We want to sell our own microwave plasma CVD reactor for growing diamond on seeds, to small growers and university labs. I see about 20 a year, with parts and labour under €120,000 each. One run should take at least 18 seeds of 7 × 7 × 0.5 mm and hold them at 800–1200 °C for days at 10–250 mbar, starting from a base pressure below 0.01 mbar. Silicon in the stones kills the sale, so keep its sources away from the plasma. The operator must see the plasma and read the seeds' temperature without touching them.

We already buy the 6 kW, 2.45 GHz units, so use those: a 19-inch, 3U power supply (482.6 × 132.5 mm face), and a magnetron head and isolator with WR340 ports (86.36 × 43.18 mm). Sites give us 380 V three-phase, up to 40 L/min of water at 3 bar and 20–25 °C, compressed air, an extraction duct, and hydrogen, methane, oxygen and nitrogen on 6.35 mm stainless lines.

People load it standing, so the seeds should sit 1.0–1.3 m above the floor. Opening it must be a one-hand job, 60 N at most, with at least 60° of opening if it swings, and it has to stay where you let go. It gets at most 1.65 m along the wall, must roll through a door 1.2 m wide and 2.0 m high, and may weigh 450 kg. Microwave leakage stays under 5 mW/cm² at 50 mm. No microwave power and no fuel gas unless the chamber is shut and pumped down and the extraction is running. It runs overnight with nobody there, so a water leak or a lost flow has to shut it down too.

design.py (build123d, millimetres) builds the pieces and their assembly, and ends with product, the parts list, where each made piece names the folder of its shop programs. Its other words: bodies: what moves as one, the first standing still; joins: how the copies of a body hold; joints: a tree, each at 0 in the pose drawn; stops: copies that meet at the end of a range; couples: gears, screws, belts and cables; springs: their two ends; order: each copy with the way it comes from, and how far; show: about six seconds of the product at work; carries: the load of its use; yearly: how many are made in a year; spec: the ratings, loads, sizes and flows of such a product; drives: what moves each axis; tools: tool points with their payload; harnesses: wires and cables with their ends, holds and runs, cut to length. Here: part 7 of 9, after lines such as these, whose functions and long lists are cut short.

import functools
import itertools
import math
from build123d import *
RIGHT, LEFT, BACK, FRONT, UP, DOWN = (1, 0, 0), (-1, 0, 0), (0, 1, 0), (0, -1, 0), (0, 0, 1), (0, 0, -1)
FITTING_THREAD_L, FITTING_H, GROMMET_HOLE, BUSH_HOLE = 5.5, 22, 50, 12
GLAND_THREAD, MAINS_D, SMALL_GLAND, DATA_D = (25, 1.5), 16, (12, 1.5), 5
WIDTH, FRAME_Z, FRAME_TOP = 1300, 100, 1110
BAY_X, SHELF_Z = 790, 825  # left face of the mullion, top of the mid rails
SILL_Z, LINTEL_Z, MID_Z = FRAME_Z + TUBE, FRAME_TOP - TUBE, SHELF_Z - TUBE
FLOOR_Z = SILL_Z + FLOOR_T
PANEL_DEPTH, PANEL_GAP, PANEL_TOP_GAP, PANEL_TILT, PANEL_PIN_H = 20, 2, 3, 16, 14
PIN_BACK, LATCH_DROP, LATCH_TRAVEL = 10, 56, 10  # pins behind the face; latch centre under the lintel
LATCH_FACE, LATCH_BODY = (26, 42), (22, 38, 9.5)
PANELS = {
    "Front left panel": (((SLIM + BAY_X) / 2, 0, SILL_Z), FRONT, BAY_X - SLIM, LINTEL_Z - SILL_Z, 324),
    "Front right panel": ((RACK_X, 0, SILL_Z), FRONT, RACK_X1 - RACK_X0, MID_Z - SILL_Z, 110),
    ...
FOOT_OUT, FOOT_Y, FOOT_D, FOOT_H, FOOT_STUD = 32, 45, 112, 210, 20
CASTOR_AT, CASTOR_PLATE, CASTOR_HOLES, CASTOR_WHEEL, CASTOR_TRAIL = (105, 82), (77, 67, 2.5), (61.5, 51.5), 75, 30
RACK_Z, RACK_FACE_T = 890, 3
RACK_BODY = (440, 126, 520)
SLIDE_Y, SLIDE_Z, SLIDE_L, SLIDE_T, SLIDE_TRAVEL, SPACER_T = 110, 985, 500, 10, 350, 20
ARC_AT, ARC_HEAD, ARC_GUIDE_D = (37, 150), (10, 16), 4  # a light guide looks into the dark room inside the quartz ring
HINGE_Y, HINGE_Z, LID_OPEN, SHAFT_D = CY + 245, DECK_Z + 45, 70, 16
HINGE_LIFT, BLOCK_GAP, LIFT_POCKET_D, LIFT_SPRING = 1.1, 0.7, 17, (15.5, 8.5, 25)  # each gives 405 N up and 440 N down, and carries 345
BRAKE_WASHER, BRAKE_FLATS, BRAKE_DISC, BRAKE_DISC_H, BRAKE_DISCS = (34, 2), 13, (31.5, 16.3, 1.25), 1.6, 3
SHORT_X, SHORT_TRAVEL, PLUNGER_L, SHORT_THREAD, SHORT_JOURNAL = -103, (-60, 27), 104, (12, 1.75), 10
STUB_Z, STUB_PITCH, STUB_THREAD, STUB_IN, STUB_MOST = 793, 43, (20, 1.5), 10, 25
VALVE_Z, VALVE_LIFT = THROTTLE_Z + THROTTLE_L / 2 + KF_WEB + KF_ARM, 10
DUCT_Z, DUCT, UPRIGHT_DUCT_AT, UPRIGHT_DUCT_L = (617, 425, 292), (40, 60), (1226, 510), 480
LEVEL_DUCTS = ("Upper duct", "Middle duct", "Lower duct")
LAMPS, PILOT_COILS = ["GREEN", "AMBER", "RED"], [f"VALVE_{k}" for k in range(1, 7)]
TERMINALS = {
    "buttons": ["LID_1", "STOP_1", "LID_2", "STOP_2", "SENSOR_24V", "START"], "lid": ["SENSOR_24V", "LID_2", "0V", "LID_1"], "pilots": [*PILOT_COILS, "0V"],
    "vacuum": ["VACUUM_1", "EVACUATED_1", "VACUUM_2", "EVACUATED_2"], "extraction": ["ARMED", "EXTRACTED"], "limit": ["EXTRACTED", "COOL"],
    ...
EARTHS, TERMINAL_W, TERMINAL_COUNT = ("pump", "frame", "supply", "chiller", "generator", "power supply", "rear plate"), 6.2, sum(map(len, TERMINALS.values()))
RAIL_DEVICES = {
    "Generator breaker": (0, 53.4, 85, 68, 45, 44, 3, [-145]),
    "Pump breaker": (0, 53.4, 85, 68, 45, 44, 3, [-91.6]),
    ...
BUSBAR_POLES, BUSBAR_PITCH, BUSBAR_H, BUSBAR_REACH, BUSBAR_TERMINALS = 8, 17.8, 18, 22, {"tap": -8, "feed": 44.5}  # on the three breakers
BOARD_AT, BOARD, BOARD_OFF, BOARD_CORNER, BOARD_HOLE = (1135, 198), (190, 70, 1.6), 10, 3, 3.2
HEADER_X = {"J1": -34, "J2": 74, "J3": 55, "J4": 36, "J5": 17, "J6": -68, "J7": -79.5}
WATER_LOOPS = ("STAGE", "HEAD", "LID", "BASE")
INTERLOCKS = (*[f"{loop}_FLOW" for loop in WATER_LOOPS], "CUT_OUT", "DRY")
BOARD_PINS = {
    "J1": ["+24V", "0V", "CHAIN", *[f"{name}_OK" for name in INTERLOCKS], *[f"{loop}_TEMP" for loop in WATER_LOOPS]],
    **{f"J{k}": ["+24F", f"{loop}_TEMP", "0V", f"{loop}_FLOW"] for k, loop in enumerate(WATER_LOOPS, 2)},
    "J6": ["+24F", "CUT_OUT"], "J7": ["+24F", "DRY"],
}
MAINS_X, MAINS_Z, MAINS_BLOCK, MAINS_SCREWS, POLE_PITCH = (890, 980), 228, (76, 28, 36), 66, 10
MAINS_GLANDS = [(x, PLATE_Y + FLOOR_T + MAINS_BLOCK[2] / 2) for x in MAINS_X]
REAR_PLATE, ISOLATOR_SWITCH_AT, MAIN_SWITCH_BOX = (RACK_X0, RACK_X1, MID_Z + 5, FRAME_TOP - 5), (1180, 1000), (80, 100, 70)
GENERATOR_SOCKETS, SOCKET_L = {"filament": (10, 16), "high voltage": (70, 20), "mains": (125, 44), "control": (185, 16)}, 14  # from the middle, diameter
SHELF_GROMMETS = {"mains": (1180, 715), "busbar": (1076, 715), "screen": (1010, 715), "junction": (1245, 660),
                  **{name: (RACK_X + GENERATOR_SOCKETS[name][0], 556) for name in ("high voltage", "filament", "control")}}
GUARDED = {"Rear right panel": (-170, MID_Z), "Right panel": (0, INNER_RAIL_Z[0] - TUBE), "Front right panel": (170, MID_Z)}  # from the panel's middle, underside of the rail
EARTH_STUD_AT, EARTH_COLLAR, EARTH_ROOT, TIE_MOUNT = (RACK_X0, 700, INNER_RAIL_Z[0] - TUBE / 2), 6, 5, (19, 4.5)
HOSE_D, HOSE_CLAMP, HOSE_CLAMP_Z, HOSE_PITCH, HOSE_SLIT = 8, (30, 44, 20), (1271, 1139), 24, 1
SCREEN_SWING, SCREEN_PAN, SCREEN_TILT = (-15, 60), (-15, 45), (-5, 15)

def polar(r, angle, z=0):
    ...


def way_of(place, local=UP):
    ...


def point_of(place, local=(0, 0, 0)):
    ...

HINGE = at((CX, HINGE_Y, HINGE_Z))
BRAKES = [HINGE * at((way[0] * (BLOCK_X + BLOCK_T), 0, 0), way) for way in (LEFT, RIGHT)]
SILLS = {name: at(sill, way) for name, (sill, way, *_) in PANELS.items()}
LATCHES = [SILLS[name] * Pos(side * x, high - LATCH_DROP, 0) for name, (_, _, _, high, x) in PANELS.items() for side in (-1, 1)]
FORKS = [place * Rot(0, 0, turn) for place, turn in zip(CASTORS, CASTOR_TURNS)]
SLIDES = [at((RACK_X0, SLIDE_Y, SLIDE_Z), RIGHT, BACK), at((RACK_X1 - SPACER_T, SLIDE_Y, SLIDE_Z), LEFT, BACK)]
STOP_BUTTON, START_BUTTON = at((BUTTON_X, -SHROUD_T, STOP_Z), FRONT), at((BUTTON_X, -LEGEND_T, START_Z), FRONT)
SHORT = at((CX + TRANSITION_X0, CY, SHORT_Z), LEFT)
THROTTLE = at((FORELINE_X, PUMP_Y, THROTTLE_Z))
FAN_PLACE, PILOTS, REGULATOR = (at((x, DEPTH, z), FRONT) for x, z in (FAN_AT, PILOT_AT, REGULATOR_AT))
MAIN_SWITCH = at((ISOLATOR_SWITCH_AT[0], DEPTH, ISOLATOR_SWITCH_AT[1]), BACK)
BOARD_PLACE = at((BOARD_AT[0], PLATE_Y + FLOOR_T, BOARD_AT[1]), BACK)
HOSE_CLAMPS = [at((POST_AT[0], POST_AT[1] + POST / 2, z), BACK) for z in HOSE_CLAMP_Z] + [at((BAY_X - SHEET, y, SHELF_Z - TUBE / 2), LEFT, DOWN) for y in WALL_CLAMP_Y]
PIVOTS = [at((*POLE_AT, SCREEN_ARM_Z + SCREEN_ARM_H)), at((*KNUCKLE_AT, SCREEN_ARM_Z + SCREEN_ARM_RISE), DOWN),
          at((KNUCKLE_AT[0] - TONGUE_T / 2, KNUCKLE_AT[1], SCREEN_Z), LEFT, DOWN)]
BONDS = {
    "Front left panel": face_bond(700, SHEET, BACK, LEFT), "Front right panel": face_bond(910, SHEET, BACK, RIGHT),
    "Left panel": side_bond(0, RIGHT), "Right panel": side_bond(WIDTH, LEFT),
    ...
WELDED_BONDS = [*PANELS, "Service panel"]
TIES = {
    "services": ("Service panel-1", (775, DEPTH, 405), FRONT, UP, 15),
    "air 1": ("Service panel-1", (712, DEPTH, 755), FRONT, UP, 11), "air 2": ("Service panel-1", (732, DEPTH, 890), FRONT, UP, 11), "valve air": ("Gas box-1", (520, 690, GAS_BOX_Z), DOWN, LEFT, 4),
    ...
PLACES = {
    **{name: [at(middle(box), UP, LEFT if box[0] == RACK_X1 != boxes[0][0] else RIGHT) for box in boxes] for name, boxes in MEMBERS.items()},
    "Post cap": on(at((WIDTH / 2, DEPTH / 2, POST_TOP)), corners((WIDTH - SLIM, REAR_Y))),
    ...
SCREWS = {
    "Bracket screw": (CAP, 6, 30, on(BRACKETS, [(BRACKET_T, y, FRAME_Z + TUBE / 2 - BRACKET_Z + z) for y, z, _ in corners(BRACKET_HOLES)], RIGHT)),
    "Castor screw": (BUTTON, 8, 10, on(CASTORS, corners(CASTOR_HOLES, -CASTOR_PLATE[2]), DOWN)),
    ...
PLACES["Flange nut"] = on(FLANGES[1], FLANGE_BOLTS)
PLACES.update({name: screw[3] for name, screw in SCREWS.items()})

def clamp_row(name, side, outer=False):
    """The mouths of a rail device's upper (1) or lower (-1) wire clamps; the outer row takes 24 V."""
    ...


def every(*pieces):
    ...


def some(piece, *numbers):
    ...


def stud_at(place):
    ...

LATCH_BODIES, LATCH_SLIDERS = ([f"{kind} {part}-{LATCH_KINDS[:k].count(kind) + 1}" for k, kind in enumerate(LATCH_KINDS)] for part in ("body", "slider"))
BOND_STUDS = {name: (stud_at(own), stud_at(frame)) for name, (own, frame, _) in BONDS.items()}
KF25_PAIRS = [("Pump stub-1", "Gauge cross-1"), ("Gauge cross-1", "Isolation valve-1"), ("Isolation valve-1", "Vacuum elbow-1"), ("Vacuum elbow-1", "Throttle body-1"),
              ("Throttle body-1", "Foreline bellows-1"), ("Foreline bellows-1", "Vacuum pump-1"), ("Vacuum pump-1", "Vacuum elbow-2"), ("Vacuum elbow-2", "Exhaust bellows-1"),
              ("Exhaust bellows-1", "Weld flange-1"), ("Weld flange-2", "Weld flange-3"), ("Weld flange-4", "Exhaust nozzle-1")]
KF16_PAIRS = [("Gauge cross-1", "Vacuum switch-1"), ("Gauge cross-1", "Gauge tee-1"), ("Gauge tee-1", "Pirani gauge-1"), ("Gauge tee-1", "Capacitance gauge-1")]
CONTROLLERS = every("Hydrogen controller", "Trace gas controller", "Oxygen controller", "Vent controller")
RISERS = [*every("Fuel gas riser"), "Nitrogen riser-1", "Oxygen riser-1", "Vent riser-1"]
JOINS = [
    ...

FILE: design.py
    *[[stop, post, "weld"] for stop, post in zip(every("Long panel stop", "Short panel stop"), ("Corner post-1", "Front mullion-1", "Front mullion-1", "Rack post-1"))],
    *[[hanger, other, "weld"] for hanger in every("Spring hanger") for other in ("Hinge bearer-1", "Anchor bar-1")],
    ["Rest pad-1", "Hinge bearer-1", "weld"], ["Rest pad-1", "Deck bearer-1", "weld"], ["Exhaust spigot-1", "Service panel-1", "weld"],
    # Projection welds
    ["Welded earth stud-1", "Rear plate-1", "weld"], *[[BOND_STUDS[name][0], f"{name}-1", "weld"] for name in WELDED_BONDS],
    # TIG, helium-tight
    ["Plenum cover-1", "Chamber base-1", "weld"], ["Base water cover-1", "Chamber base-1", "weld"], ["Pump stub-1", "Plenum cover-1", "weld"],
    ["Lid water cover-1", "Lid-1", "weld"], ["Gas plug-1", "Lid-1", "weld"],
    *[[flange, pipe, "weld"] for flange, pipe in zip(every("Weld flange"), ["Exhaust riser-1"] * 2 + ["Exhaust pipe-1"] * 2)],
    # TIG
    ["Exhaust collar-1", "Exhaust pipe-1", "weld"], *[[tube, "Bend middle-1", "weld"] for tube in every("Bend tube")],
    # TIG: orbital from gland to tube, and by hand at the manifold and the tee
    *[[gland, other, "weld"] for gland, other in zip(every("Gas gland"), ["Gas manifold-1"] * 5 + ["Gas line-1"] + RISERS)],
    ["Gas outlet-1", "Gas manifold-1", "weld"], ["Line gland-1", "Gas line-1", "weld"], *[["Branch tee-1", tube, "weld"] for tube in every("Nitrogen riser", "Nitrogen tail", "Vent riser")],
    # Vacuum furnace
    ["Stage stem-1", "Stage bottom-1", "braze"], ["Stage baffle-1", "Stage bottom-1", "braze"], ["Feed tube-1", "Stage baffle-1", "braze"], ["Stage top-1", "Stage bottom-1", "braze"],
    ["Stage top-1", "Stage baffle-1", "braze"],
    *[[flange, tube, "braze"] for flange, tube in zip(every("Guide flange", "Bend flange"), ["Tuner tube-1"] * 2 + ["Straight tube-1"] * 2 + every("Bend tube"))],
    ["Stub bar-1", "Tuner tube-1", "braze"],
    *[[strip, "Short plunger-1", "solder"] for strip in every("Short contact", "Plunger plug")],
    ["Stem contact-1", "Doorknob-1", "press"], *[[ring, "Stub bar-1", "press"] for ring in every("Stub contact")],
    ["Throttle sleeve-1", "Throttle body-1", "press"], ["Throttle stop pin-1", "Throttle shaft-1", "press"],
    *[[bush, pillow, "press"] for bush, pillow in zip(every("Hinge bush"), every("Hinge block"))],
    *[[screw, f"Hinge block-{k // 2 + 1}", "glue"] for k, screw in enumerate(every("Block screw"))],
    *[[bush, "Deck-1", "snap"] for bush in every("Deck bush")], ["Junction lid-1", "Junction box-1", "press"],
    *[[insert, "Screen box-1", "press"] for insert in every("Screen insert")],  # knurled, and set with heat
    ["Stage cover-1", "Stage top-1", "rests"], ["Seed holder-1", "Stage cover-1", "rests"], *[[seed, "Seed holder-1", "rests"] for seed in every("Diamond seed")],
    *[[clamp, flange, "clamp"] for clamp, flanges in zip(every("KF25 clamp", "KF25 clamp jaw"), KF25_PAIRS * 2) for flange in flanges],
    *[[clamp, flange, "clamp"] for clamp, flanges in zip(every("KF16 clamp", "KF16 clamp jaw"), KF16_PAIRS * 2) for flange in flanges],
    *[[latch, f"{list(PANELS)[k // 2]}-1", "snap"] for k, latch in enumerate(LATCH_BODIES)],
    *[[device, f"Mounting rail-{rail + 1}", "snap"] for name, (rail, *_) in RAIL_DEVICES.items() for device in every(name)],
    *[[breaker, "Busbar-1", "clamp"] for breaker in every("Generator breaker", "Pump breaker", "Control breaker")],
    ["Contact block-1", "Stop button body-1", "clamp"], ["Contact block-2", "Start button body-1", "clamp"],  # they clip on
    *[[pin, ("Screen pole-1", "Screen knuckle-1", "Tilt bracket-1")[k // 2], "press"] for k, pin in enumerate(every("Stop pin"))],
    ["Lid seal-1", "Chamber base-1", "rests"], ["RF gasket-1", "Chamber base-1", "rests"],
    *[[mount, base, "glue"] for mount, (base, *_) in zip(every("Tie mount"), TIES.values())],
    *[[pad, other, "glue"] for pad, magnet, name in zip(every("Guard magnet pad"), every("Guard magnet"), GUARDED) for other in (magnet, f"{name}-1")],
    ["Name plate-1", "Front left panel-1", "glue"], ["Touch glass-1", "Touch panel-1", "glue"], ["Generator display-1", "Generator-1", "glue"],
]

PANEL_MOUNT = f"Tie mount-{list(TIES).index('panel') + 1}"
ON_PANEL = {"Front left panel": ["Name plate-1"], "Rear right panel": ["Guard magnet pad-1", "Guard magnet-1"], "Right panel": ["Guard magnet pad-2", "Guard magnet-2"],
            "Front right panel": every("Stop shroud", "Stop button body", "Legend plate", "Start button body", "Button nut", "Contact block") + ["Guard magnet pad-3", "Guard magnet-3", PANEL_MOUNT]}
BODIES = {
    "frame": ["Corner post-1"],
    "hinge": every("Hinge block", "Hinge bush", "Block screw"),
    "lid": every("Lid", "Lid water cover", "Gas plug", "Lid cap", "Lid crown", "Cap seal", "Crown seal", "Cap screw", "Crown screw", "Port seal", "Port window", "Port pad",
                 "Viewport nut", "Side port", "Pyrometer tube", "Pyrometer head", "Lid handle", "Handle screw", "Lid fitting", "Hinge arm", "Arm screw", "Hinge shaft",
                 "Spring pin", "Hinge set screw", "Target screw", "Hinge friction washer", "Hinge disc spring", "Hinge cap", "Brake nut") + ["Wall thermocouple-2"],
    **{f"stub {k}": [f"Tuning stub-{k}"] for k in (1, 2, 3)},
    "short screw": every("Short screw", "Short knob", "Knob set screw"), "short": every("Short plunger", "Plunger plug", "Short contact"),
    "throttle": every("Throttle shaft", "Throttle stop pin", "Throttle set screw", "Throttle motor shaft"),
    "poppet": ["Isolation poppet-1"], "fan": ["Fan rotor-1"],
    "tray": every("Tray", "Slide runner", "Tray screw"),
    "screen arm": ["Screen arm-1"],
    "knuckle": ["Screen knuckle-1", "Pivot cap-2", "Pivot screw-2", "Pivot spring-2", *some("Stop pin", 3, 4), *some("Friction washer", 3, 4)],
    "screen": every("Tilt bracket", "Screen plate", "Cheek screw", "Screen box", "Screen gland", "Screen gland nut", "Screen insert", "Screen face", "Touch panel", "Touch glass", "Bracket plate screw", "Screen screw", "Bezel screw")
    + ["Pivot cap-3", "Pivot screw-3", "Pivot spring-3", *some("Stop pin", 5, 6), *some("Friction washer", 5, 6)],
    **{name.lower(): [f"{name}-1", BOND_STUDS[name][0], *LATCH_BODIES[2 * k:2 * k + 2], *ON_PANEL.get(name, [])] for k, name in enumerate(PANELS)},
    **{f"latch {k + 1}": [slider] for k, slider in enumerate(LATCH_SLIDERS)},
    "stop button": ["Stop button head-1"], "start button": ["Start button cap-1"],
    "power knob": ["Generator knob-1"], "generator switch": ["Generator switch-1"], "main switch": ["Main switch handle-1"],
    **{f"castor {k}": [f"Castor fork-{k}"] for k in (1, 2, 3, 4)}, **{f"wheel {k}": [f"Castor wheel-{k}"] for k in (1, 2, 3, 4)},
}


def joint(name, kind, place, span=None, base="frame", moves=None, axis=UP, **more):
    return {"name": name, "type": kind, "on": base, "moves": moves or name, "at": point_of(place), "axis": way_of(place, axis), **({"range": span} if span else {}), **more}


STUB_TURN, SHORT_TURN = 360 / STUB_THREAD[1], 360 / SHORT_THREAD[1]  # degrees a millimetre
JOINTS = [
    joint("hinge lift", "slide", PLACES["Hinge spring"][0], (0, HINGE_LIFT), moves="hinge", holds_by="load"),
    joint("lid", "hinge", HINGE, (0, LID_OPEN), "hinge", axis=LEFT, holds_by=["Hinge friction washer-1", "Hinge block-1"]),
    *[joint(f"stub {k + 1}", "screw", place, (-STUB_IN * STUB_TURN, (STUB_MOST - STUB_IN) * STUB_TURN), axis=DOWN, pitch=STUB_THREAD[1],
            holds_by=[f"Stub lock nut-{k + 1}", f"Tuning stub-{k + 1}"]) for k, place in enumerate(PLACES["Tuning stub"])],
    joint("short screw", "hinge", SHORT, [travel * SHORT_TURN for travel in SHORT_TRAVEL], axis=DOWN),
    joint("short", "slide", PLACES["Short plunger"][0], SHORT_TRAVEL),
    joint("throttle", "hinge", THROTTLE, (0, 90), axis=BACK),
    joint("isolation valve", "slide", PLACES["Isolation poppet"][0] * Pos(0, 0, 90), (0, VALVE_LIFT), moves="poppet"),
    joint("fan", "hinge", FAN_PLACE),
    joint("tray", "slide", SLIDES[0], (0, SLIDE_TRAVEL), axis=LEFT),
    joint("screen swing", "hinge", PIVOTS[0], SCREEN_SWING, moves="screen arm", holds_by=["Friction washer-2", "Screen arm-1"]),
    joint("screen pan", "hinge", PIVOTS[1], SCREEN_PAN, "screen arm", "knuckle", holds_by=["Friction washer-4", "Screen arm-1"]),
    joint("screen tilt", "hinge", PIVOTS[2], SCREEN_TILT, "knuckle", "screen", holds_by=["Friction washer-6", "Screen knuckle-1"]),
    # A panel has no hinge: it tips on its two welded pins and is lifted off
    *[joint(name.lower(), "hinge", SILLS[name], (0, PANEL_TILT), axis=RIGHT, lifts_off=True, holds_by="hand",
            after={f"latch {2 * k + n}": LATCH_TRAVEL for n in (1, 2)}) for k, name in enumerate(PANELS)],
    # What holds a latch's slider up is the spring inside its body
    *[joint(f"latch {k + 1}", "slide", place, (0, LATCH_TRAVEL), list(PANELS)[k // 2].lower(), axis=FRONT,
            holds_by=[LATCH_BODIES[k], LATCH_SLIDERS[k]]) for k, place in enumerate(LATCHES)],
    joint("stop button", "slide", STOP_BUTTON, (0, 5), "front right panel", axis=DOWN),
    joint("start button", "slide", START_BUTTON, (0, 4), "front right panel", axis=DOWN),
    joint("power knob", "hinge", PLACES["Generator knob"][0], (0, 300), axis=DOWN),
    joint("generator switch", "hinge", PLACES["Generator switch"][0], (0, 90)),
    joint("main switch", "hinge", MAIN_SWITCH, (0, 90), axis=DOWN),
    *[joint(f"castor {k + 1}", "hinge", place) for k, place in enumerate(FORKS)],
    *[joint(f"wheel {k + 1}", "hinge", place * Pos(-CASTOR_TRAIL, 0, CASTOR_WHEEL / 2 - FRAME_Z), None, f"castor {k + 1}", axis=BACK) for k, place in enumerate(FORKS)],
]


def put(what, way=None, travel=60):
    """A step of the order: copies, all the copies of a piece, or a group."""
    names = every(what) if isinstance(what, str) and what in PLACES else [what] if isinstance(what, str) else what
    return {"put": names, **({"from": way, "travel": travel} if way else {})}


def led(what, *path):
    return {**put(what), "path": path}


def fit(*pieces, only=None, side=UP, travel=None):
    """Steps that bring copies in along their own axes."""
    steps = []
    for piece in pieces:
        ways = {}
        for k, place in enumerate(PLACES[piece], 1):
            if only is None or k in only:
                ways.setdefault(way_of(place, side), []).append(f"{piece}-{k}")
        steps += [put(names, way, travel or (SCREWS[piece][2] + 3 if piece in SCREWS else 25)) for way, names in ways.items()]
    return steps


def one_by_one(*pieces, only=None, **more):
    return [step for piece in pieces for k in only or range(1, len(PLACES[piece]) + 1) for step in fit(piece, only=[k], **more)]


def tie_mounts(*bases):
    return one_by_one("Tie mount", only=[k for k, (base, *_) in enumerate(TIES.values(), 1) if base.startswith(bases)], travel=60)


def bond_studs(*places):
    return [put(stud_at(place), way_of(place), 70) for place in places]


def group(name, *steps):
    return {"group": name, "steps": list(steps)}


def kf_ring(k, way, size="KF25"):
    return put([f"{size} ring-{k}", f"{size} seal-{k}"], way, 10)


def kf_clamp(k, size="KF25", out=30, *further):
    """Its two halves come straight in from opposite sides, and close round the flanges."""
    place = PLACES[f"{size} clamp"][k - 1]
    return [led(f"{size} {half}-{k}", way_of(place, (0, side * out, 0)), *further) for half, side in (("clamp", 1), ("clamp jaw", -1))]


def panel_steps(k, name):
    out, latches = PANELS[name][1], (2 * k, 2 * k + 1)
    extras = {"Front left panel": [put("Name plate", FRONT, 10)],
              "Front right panel": [put(["Stop shroud-1", "Legend plate-1"], FRONT, 10), put(["Stop button body-1", "Stop button head-1"], FRONT, 60),
                                    put(["Start button body-1", "Start button cap-1"], FRONT, 30), put("Button nut", BACK, 20), put("Contact block", BACK, 20)]}
    along, lift = way_of(SILLS[name], RIGHT), FOOT_H - SILL_Z + 10 if out in (LEFT, RIGHT) else PANEL_PIN_H + 2
    stuck_on = [put(copy, way_of(SILLS[name], DOWN), 30) for copy in ON_PANEL.get(name, []) if copy.startswith(("Guard", "Tie"))]
    return [group(name.lower(), put(name), *bond_studs(BONDS[name][0]), *extras.get(name, []), *stuck_on),
            {**put(f"@{name.lower()}", UP, lift), "turn": {"at": PANELS[name][0], "axis": along, "angle": PANEL_TILT / 2}},
            *[{**put([LATCH_BODIES[n], LATCH_SLIDERS[n]], out, 20), "turn": {"at": point_of(LATCHES[n], (0, LATCH_FACE[1] / 2, 0)), "axis": along, "angle": -90}}
              for n in latches]]


CROSS_RAILS = ("Side bottom rail", "Left top rail", "Right top rail", "Right mid rail", "Right inner rail", "Slide rail", "Right slide rail", "Bay bottom rail",
               "Bay inner rail", "Bay mid rail", "Bay top rail", "Pump bearer", "Deck bearer")
ORDER = [
    # Frame
    put("Front bottom rail"), put(["Corner post-1", "Rack post-1", "Front mullion-1"], FRONT), put(["Front top rail-1", "Front mid rail-1"], FRONT),
    put(every(*CROSS_RAILS), BACK), put(every("Hinge bearer", "Gas box bearer", "Magnetron bearer", "Isolator bearer"), UP),
    put(some("Corner post", 2, 3) + every("Rear mullion"), BACK), put(["Rear bottom rail-1", "Rear top rail-1", "Rear mid rail-1"], BACK),
    put("Post cap", UP), put("Castor pad", DOWN), put("Rest pad", UP), put(every("Long panel stop", "Short panel stop"), FRONT), *one_by_one("Panel pin"),
    *one_by_one("Latch keeper", "Side keeper", side=FRONT),
    put("Spring hanger", BACK, 30), put("Anchor bar", DOWN, 30),
    *[put([f"Castor plate-{k}", f"Castor fork-{k}", f"Castor wheel-{k}"], DOWN, 20) for k in (1, 2, 3, 4)], *one_by_one("Castor screw"),
    *fit("Foot bracket", side=RIGHT), *fit("Bracket screw"),
    *[step for k in (1, 2, 3, 4) for step in (group(f"foot {k}", put([f"Levelling foot-{k}", f"Foot stud-{k}"]), put(f"Foot nut-{k}", UP, 140)), put(f"@foot {k}", DOWN, 130))],
    led("Left floor", (0, 0, 20), (0, -800, 0)), led("Right floor", (0, 0, 20), (0, -800, 0)), *fit("Floor screw"),
    *fit("Mains gland", "Gland nut"),
    led("Partition", (-300, 0, 0), (0, -800, 0)), *fit("Partition screw"), *one_by_one("Partition grommet", only=(1, 2, 3, 4)), *fit("Riser duct"), *fit("Duct screw", travel=70),
    *one_by_one("Drip tray"), *fit("Drip tray screw", "Leak switch", "Leak switch screw", travel=40),
    *bond_studs(PLACES["Earth stud"][0], *[BONDS[name][1] for name in (*WELDED_BONDS, "Deck")]),
    *one_by_one("Guard switch pad", "Guard switch", "Guard switch screw"), *tie_mounts("Right inner rail"),
    group("mounting plate", put("Mounting plate"), *fit("Mounting rail", *LEVEL_DUCTS, "Upright duct", "Board standoff", "Interlock board", "Board screw", "Supply block", "Cover standoff"),
          *fit("Rail screw", "Supply block screw", travel=70), *one_by_one(*RAIL_DEVICES), put("Busbar", UP, 20)),
    put("@mounting plate", UP, 950), put("Plate shim", FRONT, 35),
    *[led(some(piece, k, k + 1), (way, 0, 0), (0, 0, -60)) for piece in ("Plate washer", "Mounting plate screw") for k, way in ((1, 30), (3, -30))],
    put("Shelf", RIGHT, 520), *fit("Shelf screw"), *one_by_one("Shelf grommet", only=range(1, len(SHELF_GROMMETS) + 1)),
    put("Slide spacer", LEFT, 30), put(["Slide track-1", "Slide runner-1"], RIGHT, 20), put(["Slide track-2", "Slide runner-2"], LEFT, 20), *fit("Slide screw", "Spacer screw", travel=45),
    put("Tray", UP, 40), led(some("Tray screw", 1, 2, 3), (10, 0, 0), (0, 0, -40)), led(some("Tray screw", 4, 5, 6), (-10, 0, 0), (0, 0, -40)),
    led("Rack top cover", (0, 0, -10), (0, -45, 0), (520, 0, 0)), *fit("Rack cover screw", only=range(1, 5)), *one_by_one("Partition grommet", only=(5, 6)),
    put("Deck", UP), *fit("Deck screw", "Deck grommet"), *one_by_one("Deck bush", travel=60), *bond_studs(BONDS["Deck"][0]), *fit("Instrument post", "Post screw", travel=70),
    *tie_mounts("Left floor", "Partition", "Isolator bearer", "Hinge bearer", "Right floor", "Right slide rail", "Right mid rail", "Shelf", "Deck-1"),
    # Chamber base, window and stage
    group("base", put("Chamber base"), put(["Plenum cover-1", "Base water cover-1"], DOWN, 20), put("Pump stub", DOWN, 20)),
    put("@base", UP, 130), *fit("Base screw", "Base fitting", travel=70), put("Connector seal", DOWN, 80), *one_by_one("Gas connector", "Lid switch", travel=80),
    put(["Lid seal-1", "RF gasket-1", "Gas seal-1", "Window seal-1", "Window pad-1"], UP), put("Quartz ring", UP), put(["Window seal-2", "Window pad-2"], UP),
    group("stage", put("Stage bottom"), put("Stage stem", DOWN, 30), put("Stage baffle", UP, 20), put("Feed tube", UP, 420), put("Stage top", UP, 20)),
    put("@stage", UP, 420),
    # Microwave line
    put("Coaxial tube", DOWN, 360), *one_by_one("Upper coax screw"), led("Arc sensor", (0, 0, -39), polar(40, ARC_AT[1])),
    group("transition", put("Transition body"), group("short", put("Short plunger"), put("Plunger plug", RIGHT, 10), *fit("Short contact"), put("Short screw", LEFT, 80)), led("@short", (32, 0, 0), (0, 0, 60)),
          put("Short knob", LEFT, 20), *fit("Knob set screw"), put("Doorknob", UP), *fit("Stem contact", "Doorknob screw", "Short stop screw"),
          put("Transition cover", UP, 40), *fit("Transition screw")),
    put("@transition", DOWN, 280), *one_by_one("Lower coax screw"),
    put("Spring seat-1", DOWN, 200), put("Window spring", DOWN, 200), put("Spring seat-2", DOWN, 110), put("Stem nut-1", DOWN, 100), put("Stem nut-2", DOWN, 90),
    put("Stem nut-3", DOWN, 70), put("Stem seal", DOWN, 40), put("Water union", DOWN, 60),
    group("tuner", put("Tuner tube"), put("Guide flange-1", UP, 20), put("Guide flange-2", DOWN, 20), put("Stub bar", RIGHT, 20), led("Stub contact", (-12, 0, 0), (0, 0, -200))),
    put("@tuner", FRONT, 200), put("Stub lock nut", RIGHT, 20), put("Tuning stub", RIGHT, 80), *one_by_one("Flange screw", only=range(1, 11), travel=28),
    group("bend", put("Bend middle"), *[step for k, way in ((1, UP), (2, RIGHT))  # the flanges are brazed on before the mitres are welded
                                        for step in (group(f"bend leg {k}", put(f"Bend tube-{k}"), put(f"Bend flange-{k}", way, 20)), put(f"@bend leg {k}", way, 30))]),
    put("@bend", FRONT, 200), *one_by_one("Flange bolt", only=(4, 5, 6), travel=31), *one_by_one("Flange bolt", only=(1, 2, 3, 7, 8, 9, 10), travel=38),
    *one_by_one("Flange nut", travel=12), *fit("Stub stop pillar", "Stub stop", "Stub stop screw"),
    put("Isolator", FRONT, 500), *one_by_one("Flange screw", only=range(11, 21), travel=28),
    group("magnetron", put("Straight tube"), put("Guide flange-3", LEFT, 20), put("Guide flange-4", RIGHT, 20),
          put("Magnetron head", RIGHT, 20), *one_by_one("Flange screw", only=range(31, 41), travel=28)),
    put("@magnetron", RIGHT, 660), *one_by_one("Flange screw", only=range(21, 31), travel=28),
    *fit("Shim", side=FRONT, travel=60), *fit("Large washer", "Isolator screw", travel=60), *fit("Magnetron screw"),
    *bond_studs(*BONDS["Magnetron head"][:2]),

    # Vacuum line
    kf_ring(1, DOWN), put("Gauge cross", DOWN, 20), *kf_clamp(1, out=60),
    kf_ring(1, RIGHT, "KF16"), put("Vacuum switch", RIGHT, 140), *kf_clamp(1, "KF16", 60, (40, 0, 0)),
    group("gauges", put("Gauge tee"), kf_ring(4, BACK, "KF16"), put("Capacitance gauge", BACK, 20), *kf_clamp(4, "KF16"),
          kf_ring(3, LEFT, "KF16"), put("Pirani gauge", LEFT, 20), *kf_clamp(3, "KF16")),
    kf_ring(2, LEFT, "KF16"), put("@gauges", LEFT, 20), *kf_clamp(2, "KF16", 60, (-40, 0, 0)),
    kf_ring(2, DOWN), put(["Isolation valve-1", "Isolation poppet-1"], DOWN, 20), *kf_clamp(2), kf_ring(3, LEFT), put("Vacuum elbow-1", LEFT, 20), *kf_clamp(3),
    group("throttle", put("Throttle body"), put("Throttle sleeve", BACK, 45), put("Throttle seal", BACK, 10),
          group("plug", put("Throttle shaft"), *fit("Throttle stop pin")), put("@plug", BACK, 50),
          group("stepper", put(["Throttle motor-1", "Throttle motor shaft-1"]), put("Throttle adapter", FRONT, 30), *fit("Motor screw", travel=40)),
          put("@stepper", BACK, 30), *fit("Adapter screw"), *fit("Throttle set screw", travel=25), *tie_mounts("Throttle motor")),
    kf_ring(4, DOWN), put("@throttle", DOWN, 20), *kf_clamp(4),
    *fit("Pump mount"), led("Vacuum pump", (0, 0, 5), (-650, 0, 0)), *fit("Pump screw"),
    kf_ring(5, DOWN), kf_ring(6, UP), put("Foreline bellows", LEFT, 60), *kf_clamp(5), *kf_clamp(6),
    kf_ring(7, UP), put("Vacuum elbow-2", UP, 20), *kf_clamp(7), kf_ring(8, BACK), put("Exhaust bellows", BACK, 20), *kf_clamp(8),
    group("exhaust riser", put("Exhaust riser"), put("Weld flange-1", FRONT, 20), put("Weld flange-2", UP, 20)), kf_ring(9, BACK), put("@exhaust riser", BACK, 15), *kf_clamp(9),
    group("exhaust pipe", put("Exhaust pipe"), put("Exhaust collar", DOWN, 280), put("Weld flange-3", DOWN, 20), put("Weld flange-4", RIGHT, 20),
          kf_ring(11, RIGHT), put("Exhaust nozzle", RIGHT, 20), *kf_clamp(11)),
    kf_ring(10, UP), put("@exhaust pipe", UP, 300), *kf_clamp(10), *fit("Collar screw"),
    # Gas, water and air
    group("gas line", put("Gas line"), put("Gas gland-6", UP, 20), group("line end", put("Line gland"), put("Line nut", LEFT, 45)), put("@line end", RIGHT, 20)),
    led("@gas line", (0, 0, -20), (260, 0, 0), (0, -600, 0)),
    put("Gas box cover", BACK, 375), *fit("Gas hanger screw", travel=40),
    group("gas", put("Gas manifold"), put(some("Gas gland", 1, 2, 3, 4, 5), BACK, 20), put("Gas outlet", LEFT, 20),
          *[put(row, BACK, 20) for row in (every("Gas valve")[:5], every("Gas coupler")[:5], CONTROLLERS, every("Gas coupler")[5:], every("Gas valve")[5:])],
          *fit("Air tee", "Air elbow"),
          put("Gas plate", DOWN, 20), *fit("Controller screw", "Gas valve screw", "Gas manifold screw", travel=20),
          put("Gas box", BACK, 355), *fit("Gas plate screw"), put(every("Shelf grommet")[-1], RIGHT, 10), *tie_mounts("Gas box")),
    {**put("@gas", BACK, 375), "aside": {"Line nut-1": (-14, 0, 0)}}, *fit("Gas cover screw", only=[1, 2], travel=60), *fit("Gas cover screw", only=[3, 4]),
    led("Extraction switch", (-15, 0, 0), (0, 0, -160), (-500, 0, 0)), led("Extraction switch screw", (-40, 0, 0), (0, 0, -160), (-500, 0, 0)),
    *tie_mounts("Deck bearer", "Chamber base"),
    *one_by_one("Large water fitting", only=range(5, 9)), *one_by_one("Head water fitting"),
    group("service panel", put("Service panel"), put("Exhaust spigot", BACK, 20), *bond_studs(BONDS["Service panel"][0]), put("Water manifold", FRONT, 20),
          *fit("Water manifold screw", "Manifold plug", "Water valve", "Check valve", "Water nipple", "Valve gland", "Valve gland nut", "Flow switch", "Small water fitting"), *fit("Large water fitting", only=range(1, 5)),
          put(["Fan frame-1", "Fan rotor-1"], FRONT, 20), put(["Pilot valve block-1", "Air regulator-1"], FRONT, 30), *fit("Fan guard", "Fan screw", "Air screw"),
          *tie_mounts("Service panel")),
    put("@service panel", BACK, 150), *fit("Service panel screw", "Gas box screw"),
    *fit("Riser standoff", "Riser saddle"),
    *[step for k in (0, 1, 3) for step in (group(f"riser {k + 1}", put(RISERS[k]), put(f"Gas gland-{k + 7}", FRONT, 20)), put(f"@riser {k + 1}", BACK))],
    group("nitrogen", put("Nitrogen riser"), put("Branch tee", UP, 20), put("Nitrogen tail", UP, 20), put("Vent riser", BACK, 20), put(some("Gas gland", 9, 11), FRONT, 20)),
    put("@nitrogen", BACK), put("Riser strap", BACK, 20), *fit("Riser screw"), led("Gas hatch cover", (0, 45, 0), (0, 0, 45), (220, 0, 0)), *fit("Gas hatch screw"),
    # Lid
    put("Stage cover", UP), put("Seed holder", UP), put("Diamond seed", UP),
    group("lid", put("Lid"), put("Lid water cover", UP, 30), put("Gas plug", BACK, 10), put("Cap seal", UP, 20), put("Lid cap", UP), *fit("Cap screw", travel=40),
          put("Crown seal", UP, 20), put("Lid crown", UP, 20), *fit("Crown screw", travel=25),
          *fit("Port seal", "Port window", "Port pad", "Viewport nut", "Side port", "Pyrometer tube", travel=40), *fit("Pyrometer head", "Lid fitting", "Lid handle"),
          *fit("Handle screw", "Target screw", travel=50), put("Hinge arm", BACK, 30), *fit("Arm screw"), put("Spring pin", RIGHT, 160)),
    put("@lid", UP), put("Hinge shaft", LEFT, 220), *fit("Hinge set screw", travel=15),
    *[step for k, way in ((1, LEFT), (2, RIGHT)) for step in (group(f"pillow {k}", put(f"Hinge block-{k}"), *fit("Hinge bush", only=[k], side=DOWN),
                                                                    put(some("Hinge spring", 2 * k - 1, 2 * k), DOWN, 15)), put(f"@pillow {k}", way, 55))],
    *one_by_one("Block screw", travel=100), *fit("Hinge friction washer", travel=35),
    *[put(spring, way_of(BRAKES[k // BRAKE_DISCS]), 35) for k, spring in enumerate(every("Hinge disc spring"))], *fit("Hinge cap", "Brake nut"),
    *[step for k in (1, 2) for step in (group(f"anchor {k}", put(f"Anchor bolt-{k}"), put(f"Anchor nut-{k}", DOWN, 45)), put(f"@anchor {k}", UP, 40), put(f"Anchor nut-{k + 2}", DOWN, 30))],
    put("Lid spring", BACK, 10), *fit("Lid rest", travel=200), led("Rest screw", (0, 0, -280), (-500, 0, 0)), *fit("Lid buffer", travel=200), *fit("Wall thermocouple"),
    # Generator
    put(every("Generator", "Generator display", "Generator knob", "Generator switch", "Generator key", "Generator lamp"), FRONT, 560),
    *fit("Rack screw", "Guard standoff", "Rack guard", "Guard washer", "Guard screw"), *fit("High-voltage plug", travel=80),
    group("rear plate", put("Rear plate"), *fit("Welded earth stud", only=[1]), put("Main switch", FRONT, 30), *fit("Main switch screw"), put("Main switch handle", BACK, 20)),
    put("@rear plate", BACK, 90), *fit("Rear plate screw"),
    # On the deck
    *fit("Readout spacer", "Sensor socket", "Socket screw", "Thermocouple socket", "Thermocouple screw", travel=70),
    put(["Pyrometer readout-1", "Readout display-1"], UP, 50), put(every("Tower body", "Green lamp", "Amber lamp", "Red lamp"), UP, 50), *fit("Tower screw"),
    *fit("Readout screw", "Hose clamp", "Hose clamp screw", "Junction box", "Junction screw", travel=60),
    *fit("Screen pole", "Pole screw"), put(some("Stop pin", 1, 2), UP, 40), put("Friction washer-1", UP, 40), put("Screen arm", UP, 40),
    group("knuckle", put("Screen knuckle"), put(some("Stop pin", 3, 4), DOWN, 40), put("Friction washer-3", DOWN, 40)), put("@knuckle", UP, 40),
    group("screen", put("Screen box"), *fit("Screen insert", "Screen gland", "Screen gland nut"),
          group("screen bracket", put("Screen plate"), put("Tilt bracket", BACK, 20), *fit("Cheek screw")), put("@screen bracket", BACK, 20), *fit("Bracket plate screw"),
          put(some("Stop pin", 5, 6), LEFT, 30), put("Friction washer-5", LEFT, 30),
          group("screen face", put("Screen face"), put(["Touch panel-1", "Touch glass-1"], FRONT), *fit("Bezel screw")), put("@screen face", FRONT), *fit("Screen screw")),
    put("@screen", RIGHT, 20), *fit("Friction washer", only=[2, 4, 6]), *fit("Pivot spring", "Pivot cap", "Pivot screw", "Junction lid"),
    # Covers, after the wiring
    led("Gas box door", (0, -30, 0), (0, 0, 8), (0, -500, 0)), led(some("Gas door screw", 1, 2), (-11, 0, 0), (0, -25, 0), (80, 0, 0), (0, -500, 0)),
    *fit("Gas door screw", only=[3, 4], travel=20),
    *fit("Supply cover", "Supply cover screw", "Rack side cover"), *fit("Rack cover screw", only=range(5, 9)),
    *[step for k, name in enumerate(PANELS) for step in panel_steps(k, name)],
]


# ================================================================ Wiring and hoses
def end(copy, by, point, out=UP, **more):
    """An end of a hose or cable, given in its copy's own coordinates."""
    piece, k = copy.rsplit("-", 1)
    place = PLACES[piece][int(k) - 1]
    return {"on": copy, "by": by, "at": point_of(place, point), "out": way_of(place, out), **more}


def line(name, kind, d, first, last, run, holds=None, **more):
    return {"name": name, "after": "Pivot screw-3", "ends": {"a": first, "b": last}, "holds": holds or {}, "runs": [["a", *run, "b"]],
            "cables": [{"kind": kind, "d": d, "from": "a", "to": "b", **more}]}


def hose(name, colour, d, first, last, run, holds=None):
    ends = [end(copy, "fitting", (0, 0, FITTING_H)) for copy in (first, last)]
    return line(name, f"{colour} PU hose {d}x{d * 3 // 4}", d, *ends, run, holds)


def clamped(**seats):
    """Holds in hose clamps, each given as the clamp's number and the side of its bore."""
    return {name: {"by": f"Hose clamp-{k}", "at": point_of(HOSE_CLAMPS[k - 1], (0, side * HOSE_PITCH / 2, HOSE_CLAMP[2] / 2)), "along": way_of(HOSE_CLAMPS[k - 1], RIGHT)}
            for name, (k, side) in seats.items()}


def mains_cable(name, k, mm2, amps, long, floor):
    """From its terminal block through the floor, and away to the front."""
    block_end = end(f"Supply block-{k}", "ferrule", (0, -MAINS_BLOCK[1] / 2, MAINS_BLOCK[2] / 2), FRONT, row=RIGHT, pitch=POLE_PITCH)
    *way, last = [(x, y, MAINS_D / 2 + 1) for x, y in floor]
    cores = [[net, str(n), str(n), colour, amps * net.startswith("L")]
             for n, (net, colour) in enumerate((("L1", "brown"), ("L2", "black"), ("L3", "grey"), ("N", "blue"), ("PE", "green-yellow")), 1)]
    return line(name, f"5x{mm2} rubber cable 600 V", MAINS_D, block_end, {"by": "open", "at": last, "out": tuple((Vector(way[-1]) - Vector(last)).normalized())},
                [MAINS_Z - 171, "gland", long, *way], {"gland": {"by": f"Mains gland-{k}", "at": (*MAINS_GLANDS[k - 1], FLOOR_Z + 10), "along": DOWN}}, cores=cores)


class Loom:
    """A harness that is dressed along points. An end is given with its nets from pin 1 on."""
    stretches = []

    def __init__(self, name, ends, after="Pivot screw-3"):
        self.name, self.after, self.holds, self.runs, self.wires, self.cables = name, after, {}, [], [], []
        self.ends, self.nets = ({key: entry[k] for key, entry in ends.items()} for k in (0, 1))

    def fork(self, name, point, along):
        self.holds[name] = {"at": point, "along": along}
        return name

    def tie(self, name):
        k = list(TIES).index(name)
        *_, along, d = TIES[name]
        self.holds[f"{name} tie"] = {"tie": f"Tie mount-{k + 1}", "at": point_of(PLACES["Tie mount"][k], (0, 0, TIE_MOUNT[1] + d / 2)), "along": along}
        return f"{name} tie"

    def lead(self, *via, duct=None, **more):
        """Ends, holds and points in turn."""
        stations = [k for k, stop in enumerate(via) if isinstance(stop, str)]
        points = [self.place_of(stop) if isinstance(stop, str) else stop for stop in via]
        Loom.stretches += zip(points, points[1:])
        for a, b in zip(stations, stations[1:]):
            self.runs.append({"via": [via[a], 0, *via[a + 1:b + 1]], "dressed": True, **({"in": duct} if duct else {}), **more})

    def hang(self, *via, **more):
        """A run that finds its own shape between its holds, with its free lengths."""
        self.runs.append({"via": list(via), **more})

    def comb(self, via, y, z, way, names, duct=None, ahead=18):
        """A trunk along x, from which a branch turns off to each end."""
        names = sorted(names, key=lambda name: way[0] * self.place_of(name)[0])
        last = None
        for name in names:
            x = self.place_of(name)[0]
            if name != names[-1] and (last is None or abs(x - last) > ahead):
                fork = self.fork(f"to {name}", (x - way[0] * ahead, y, z), way)
                self.lead(*via, fork, duct=last and duct)
                via, last = [fork], x
            self.lead(*via, (x, y, z), name)

    def place_of(self, name):
        entry = self.ends.get(name) or self.holds[name]
        return entry.get("at") or point_of(BOARD_PLACE, (HEADER_X[entry["ref"]], BOARD[1] / 2, BOARD_OFF))

    def join(self, nets, sizes, amps, *names):
        """Wires of these nets from end to end."""
        for net, size in zip(nets, itertools.cycle(sizes)):
            pins = [f"{name}.{self.nets[name].index(net) + 1}" for name in names or self.ends if net in self.nets[name]]
            self.wires += [[net, a, b, size, amps] for a, b in zip(pins, pins[1:])]

    def cable(self, kind, d, first, last, amps):
        """Its cores are the nets that its two ends share."""
        shared = [net for net in self.nets[last] if net in self.nets[first]]
        cores = [[net, *[str(self.nets[name].index(net) + 1) for name in (first, last)], colour, amps] for net, colour in zip(shared, CORE_COLOURS)]
        self.cables.append({"kind": kind, "d": d, "from": first, "to": last, "cores": cores})

    def harness(self):
        return {"name": self.name, "after": self.after, "ends": self.ends, "holds": self.holds, "runs": self.runs, "wires": self.wires, "cables": self.cables}


def clamps(copy, side, nets, first=0, outer=False):
    """Ferrules in a rail device's upper or lower clamps, from this one on."""
    row = [point_of(mouth) for mouth in clamp_row(copy.rsplit("-", 1)[0], side, outer)]
    x = (row[first][0] + row[first + len(nets) - 1][0]) / 2
    return end(copy, "ferrule", (x, *row[0][1:]), (0, side, 0), row=LEFT, pitch=round(row[1][0] - row[0][0], 2)), nets


def terminals(name, side, *more):
    """Ferrules in a group of rail terminals, or in an earth terminal."""
    groups = list(TERMINALS)
    piece, first, nets = ("Terminal", sum(len(TERMINALS[group]) for group in groups[:groups.index(name)]), [*TERMINALS[name], *more]) if name in groups else (
        "Earth terminal", EARTHS.index(name), ["PE"])
    _, y, z = point_of(clamp_row(piece, side)[0])
    return end(f"{piece}-{first + (len(nets) + 1) // 2}", "ferrule", (TERMINAL_W / 2 * (1 - len(nets) % 2), y, z), (0, side, 0), row=LEFT, pitch=TERMINAL_W), nets


def header(ref):
    return {"board": "Interlock board-1", "ref": ref, "out": UP, "keyed": "coding ribs"}, BOARD_PINS[ref]


def generator_plug(name, by, **more):
    return end("Generator-1", by, (GENERATOR_SOCKETS[name][0], 0, -RACK_BODY[2] - SOCKET_L), DOWN, **more)


def phases(name):
    return [f"{name}{k}" for k in (1, 2, 3)]


def mains_wire(mm2, *colours):
    return [f"{mm2} mm2 600 V {colour}" for colour in colours or ("brown", "black", "grey", "blue")]


CORE_COLOURS = ("brown", "white", "blue", "black", "grey", "pink", "violet", "orange", "red")
# The trade's pin orders: D-sub 9 on flow controllers and capacitance gauges, FCC 68 (RJ45) on Pirani gauges; COMMON is the signals' own return
MFC_PINS = {2: "FLOW", 3: "24V", 4: "0V", 6: "SET", 7: "COMMON"}
GAUGE_PINS = {1: "PRESSURE", 4: "24V", 8: "COMMON", 9: "0V"}
PIRANI_PINS = {1: "24V", 2: "0V", 3: "PRESSURE", 5: "COMMON"}
READOUT_PINS = {1: "24V", 2: "TEMP", 3: "0V"}
PROBE_CABLE = "2x0.14 flex cable for type K thermocouples"
MAINS_LANE, FIELD_LANE, CONTROL_LANE = 615, 630, 645  # each keeps its own depth in the ducts; the stiff field cables lie in line with the clamps
UPRIGHT_X, TOP_TRUNK_Z = UPRIGHT_DUCT_AT[0], 800


def switch_entry(side):
    return end("Main switch-1", "ferrule", (18 * side, -MAIN_SWITCH_BOX[1] / 2, -MAIN_SWITCH_BOX[2] / 2), FRONT, row=RIGHT, pitch=6.5)


def busbar_terminal(name):
    return end("Busbar-1", "ferrule", (BUSBAR_TERMINALS[name], BUSBAR_H / 2, BUSBAR_REACH), row=RIGHT, pitch=POLE_PITCH)


def busbar_feed():
    nets = [*phases("L"), "N"]
    loom = Loom("Busbar feed", {"switch out": (switch_entry(1), nets), "feed": (busbar_terminal("feed"), nets)})
    loom.join(nets[:3], mains_wire(10), 24)
    loom.join(nets[3:], mains_wire(10, "blue"), 2)
    loom.lead("switch out", (*loom.place_of("switch out")[:2], 890), *[(*SHELF_GROMMETS["busbar"], z) for z in (865, loom.place_of("feed")[2])], "feed")
    return loom.harness()


def mains_wiring():
    """Supply block, main switch, breakers and contactors; all ahead of the breakers is 10 mm2, and the generator is fed through two contactors in series."""
    incoming, switched, fused = [*phases("SUPPLY_L"), "SUPPLY_N"], [*phases("L"), "N"], ["CONTROL_L", "CONTROL_N"]
    blocks = [end(f"Supply block-{k}", "ferrule", (0, MAINS_BLOCK[1] / 2, MAINS_BLOCK[2] / 2), BACK, row=RIGHT, pitch=POLE_PITCH) for k in (1, 2)]
    loom = Loom("Mains wiring", {
        "supply": (blocks[0], [*incoming, "PE"]), "chiller": (blocks[1], [*switched, "PE"]), "switch in": (switch_entry(-1), incoming), "tap": (busbar_terminal("tap"), switched),
        "Q1 out": clamps("Generator breaker-1", -1, phases("Q1_L")), "Q2 out": clamps("Pump breaker-1", -1, phases("Q2_L")), "Q3 out": clamps("Control breaker-1", -1, fused),
        "K1 in": clamps("Contactor-1", -1, phases("Q1_L")), "K1 out": clamps("Contactor-1", 1, phases("K1_L")),
        "K2 in": clamps("Contactor-2", 1, phases("K1_L")), "K2 out": clamps("Contactor-2", -1, phases("K2_L")),
        "K3 in": clamps("Contactor-3", -1, phases("Q2_L")), "K3 out": clamps("Contactor-3", 1, TERMINALS["pump"]), "pump": terminals("pump", 1),
        "power supply": clamps("Power supply-1", -1, [*fused, "PE"]), "generator": (generator_plug("mains", "M40 4"), [*phases("K2_L"), "PE"]),
        "frame": (end("Earth stud-1", "ring M6", (0, 0, EARTH_COLLAR), FRONT, row=RIGHT), ["PE"]),
        "rear plate": (end("Welded earth stud-1", "ring M6", (0, 0, EARTH_COLLAR), BACK, row=FRONT), ["PE"]),
        **{f"{name} earth": terminals(name, -1 if name in ("supply", "chiller") else 1) for name in EARTHS[1:]},
    })
    loom.join(incoming[:3], mains_wire(10), 24, "supply", "switch in")
    loom.join(incoming[3:], mains_wire(10, "blue"), 2, "supply", "switch in")
    loom.join(switched[:3], mains_wire(10), 8, "tap", "chiller")
    loom.join(switched[3:], mains_wire(10, "blue"), 1, "tap", "chiller")
    loom.join(phases("Q1_L") + phases("K1_L") + phases("K2_L"), mains_wire(6)[:3], 15)
    loom.join(phases("Q2_L") + TERMINALS["pump"], mains_wire(1.5)[:3], 1.4)
    loom.join(fused, mains_wire(1.5, "brown", "blue"), 0.8)
    for name, mm2 in zip(EARTHS[1:], (6, 6, 6, 6, 1.5, 6)):
        loom.join(["PE"], mains_wire(mm2, "green-yellow"), 0, name, f"{name} earth")

    x, y = UPRIGHT_X - 8, MAINS_LANE
    upper, lower = (loom.fork(f"to duct {k + 1}", (x, y, DUCT_Z[k] + 25), DOWN) for k in (0, 1))
    shelf, top = loom.fork("over the shelf", (*SHELF_GROMMETS["mains"], SHELF_Z + 15), UP), loom.fork("top", (x, y, 760), UP)
    loom.comb([lower, (x, y, DUCT_Z[2])], y, DUCT_Z[2], LEFT, ["supply", "chiller", "supply earth", "chiller earth"], "Lower duct-1")
    loom.comb([lower, (x, y, DUCT_Z[1])], y, DUCT_Z[1], LEFT, ["pump", "generator earth", "power supply earth", "rear plate earth", "frame earth", "frame"], "Middle duct-1")
    loom.comb([upper, (x, y, DUCT_Z[0])], y, DUCT_Z[0], LEFT, ["Q1 out", "Q2 out", "Q3 out", "K1 in", "K2 out", "K3 in", "power supply"], "Upper duct-1")
    loom.comb([top, (x, y, TOP_TRUNK_Z)], y, TOP_TRUNK_Z, LEFT, ["K1 out", "K2 in", "K3 out"])
    loom.lead(top, (x, y, 785), (1190, 700, 772), (loom.place_of("tap")[0], 700, 772), "tap")
    loom.lead(lower, upper, top, duct="Upright duct-1")
    loom.lead(top, (x, y, 790), (*SHELF_GROMMETS["mains"], 790), shelf, cover="ties")
    loom.lead(shelf, (*SHELF_GROMMETS["mains"], RACK_Z), "generator", cover="sleeve")
    for name in ("switch in", "rear plate"):
        loom.lead(shelf, (*SHELF_GROMMETS["mains"], 865), (*loom.place_of(name)[:2], 900), name, cover="sleeve")
    return loom.harness()


def control_wiring():
    """Every contact lies in the live side, and every coil returns straight to the earthed 0 V.
    The board's chain feeds the first safety relay. Its two channels carry the lid switch's test pulses through the guards, the gas alarm and the stop button;
    the start button resets it over the contactors' mirror contacts. It gives SAFE, on which the pump, the throttle and the purge and vent valves work.
    SAFE feeds the second relay through the output ARMED, the extraction switch, the temperature limit and the arc sensor; the vacuum switch is its two channels, and the start button resets it too, but only over the Pirani gauge's contact.
    The controller opens ARMED after every run, so that each run needs that reset.
    It gives PERMIT to K2, and FUEL_FEED to the outputs for K1, hydrogen, methane and oxygen. The outputs for the lamps and the fan have a feed that no trip cuts.
    """
    supply, reports, temperatures = ["+24V", "0V"], [f"{name}_OK" for name in INTERLOCKS], [f"{loop}_TEMP" for loop in WATER_LOOPS]
    isolation, hydrogen, methane, nitrogen, oxygen, vent = PILOT_COILS
    rows = [{
        "power supply": clamps("Power supply-1", -1, supply, outer=True), "stepper": clamps("Stepper driver-1", 1, ["SAFE", "0V", "STEP", "DIRECTION"]),
        "relay inputs": clamps("Safety relay-1", 1, ["CHAIN", "0V", "STOP_1", "STOP_2", "RESET"]),
        "process inputs": clamps("Safety relay-2", 1, ["DARK", "0V", "EVACUATED_1", "EVACUATED_2", "AT_BASE"]),
        "K3": clamps("Contactor-3", -1, ["PUMP_ON", "0V", "MIRROR_2", "RESET"], outer=True), "K2": clamps("Contactor-2", -1, ["PERMIT", "0V", "MIRROR_1", "MIRROR_2"], outer=True),
        "K1": clamps("Contactor-1", -1, ["GENERATOR_ON", "0V", "START", "MIRROR_1"], outer=True),
        **{f"analogue {k}": clamps(f"Analogue module-{k}", 1, supply + temperatures * (k == 1)) for k in (3, 2, 1)},
        "inputs": clamps("Controller-1", 1, [*supply, *reports, "STOP_1", "SAFE", "EXTRACTED", "COOL", "DARK", "EVACUATED_1", "PERMIT", "SENSOR_24V"]),
    }, {
        "outputs": clamps("Controller-1", -1, ["SAFE", isolation, nitrogen, vent, "PUMP_ON", "ARMED", "FUEL_FEED", hydrogen, methane, oxygen, "GENERATOR_ON", "+24V", *LAMPS, "FAN", "STEP", "DIRECTION"]),
        **{name: terminals(name, 1) for name in TERMINALS if name != "pump"},
        "Pirani inputs": clamps("Analogue module-3", -1, TERMINALS["Pirani"][:4], 10),
        "earth link": (terminals("supply", 1)[0], ["0V"]),
        "relay contacts": clamps("Safety relay-1", -1, ["+24V", "SAFE"]),
        "process contacts": clamps("Safety relay-2", -1, ["VACUUM_1", "VACUUM_2", "SAFE", "PERMIT", "FUEL_FEED"]),
    }, {"board": header("J1")}]
    loom = Loom("Control wiring", {name: entry for row in rows for name, entry in row.items()})
    loom.join(supply, ["0.75 mm2 red", "0.75 mm2 black"], 5.5)
    loom.join(["SAFE"], ["0.75 mm2 orange"], 2.2)
    loom.join(sorted({net for nets in loom.nets.values() for net in nets} - {*supply, "SAFE"}), ["0.5 mm2 blue"], 0.3)

    x, y = UPRIGHT_X + 6, CONTROL_LANE
    for z, row, duct in zip(DUCT_Z, rows, every(*LEVEL_DUCTS)):
        loom.comb([loom.fork("upright", (x, y, DUCT_Z[1] + 25), DOWN), (x, y, z)], y, z, LEFT, row, duct)
    return loom.harness()
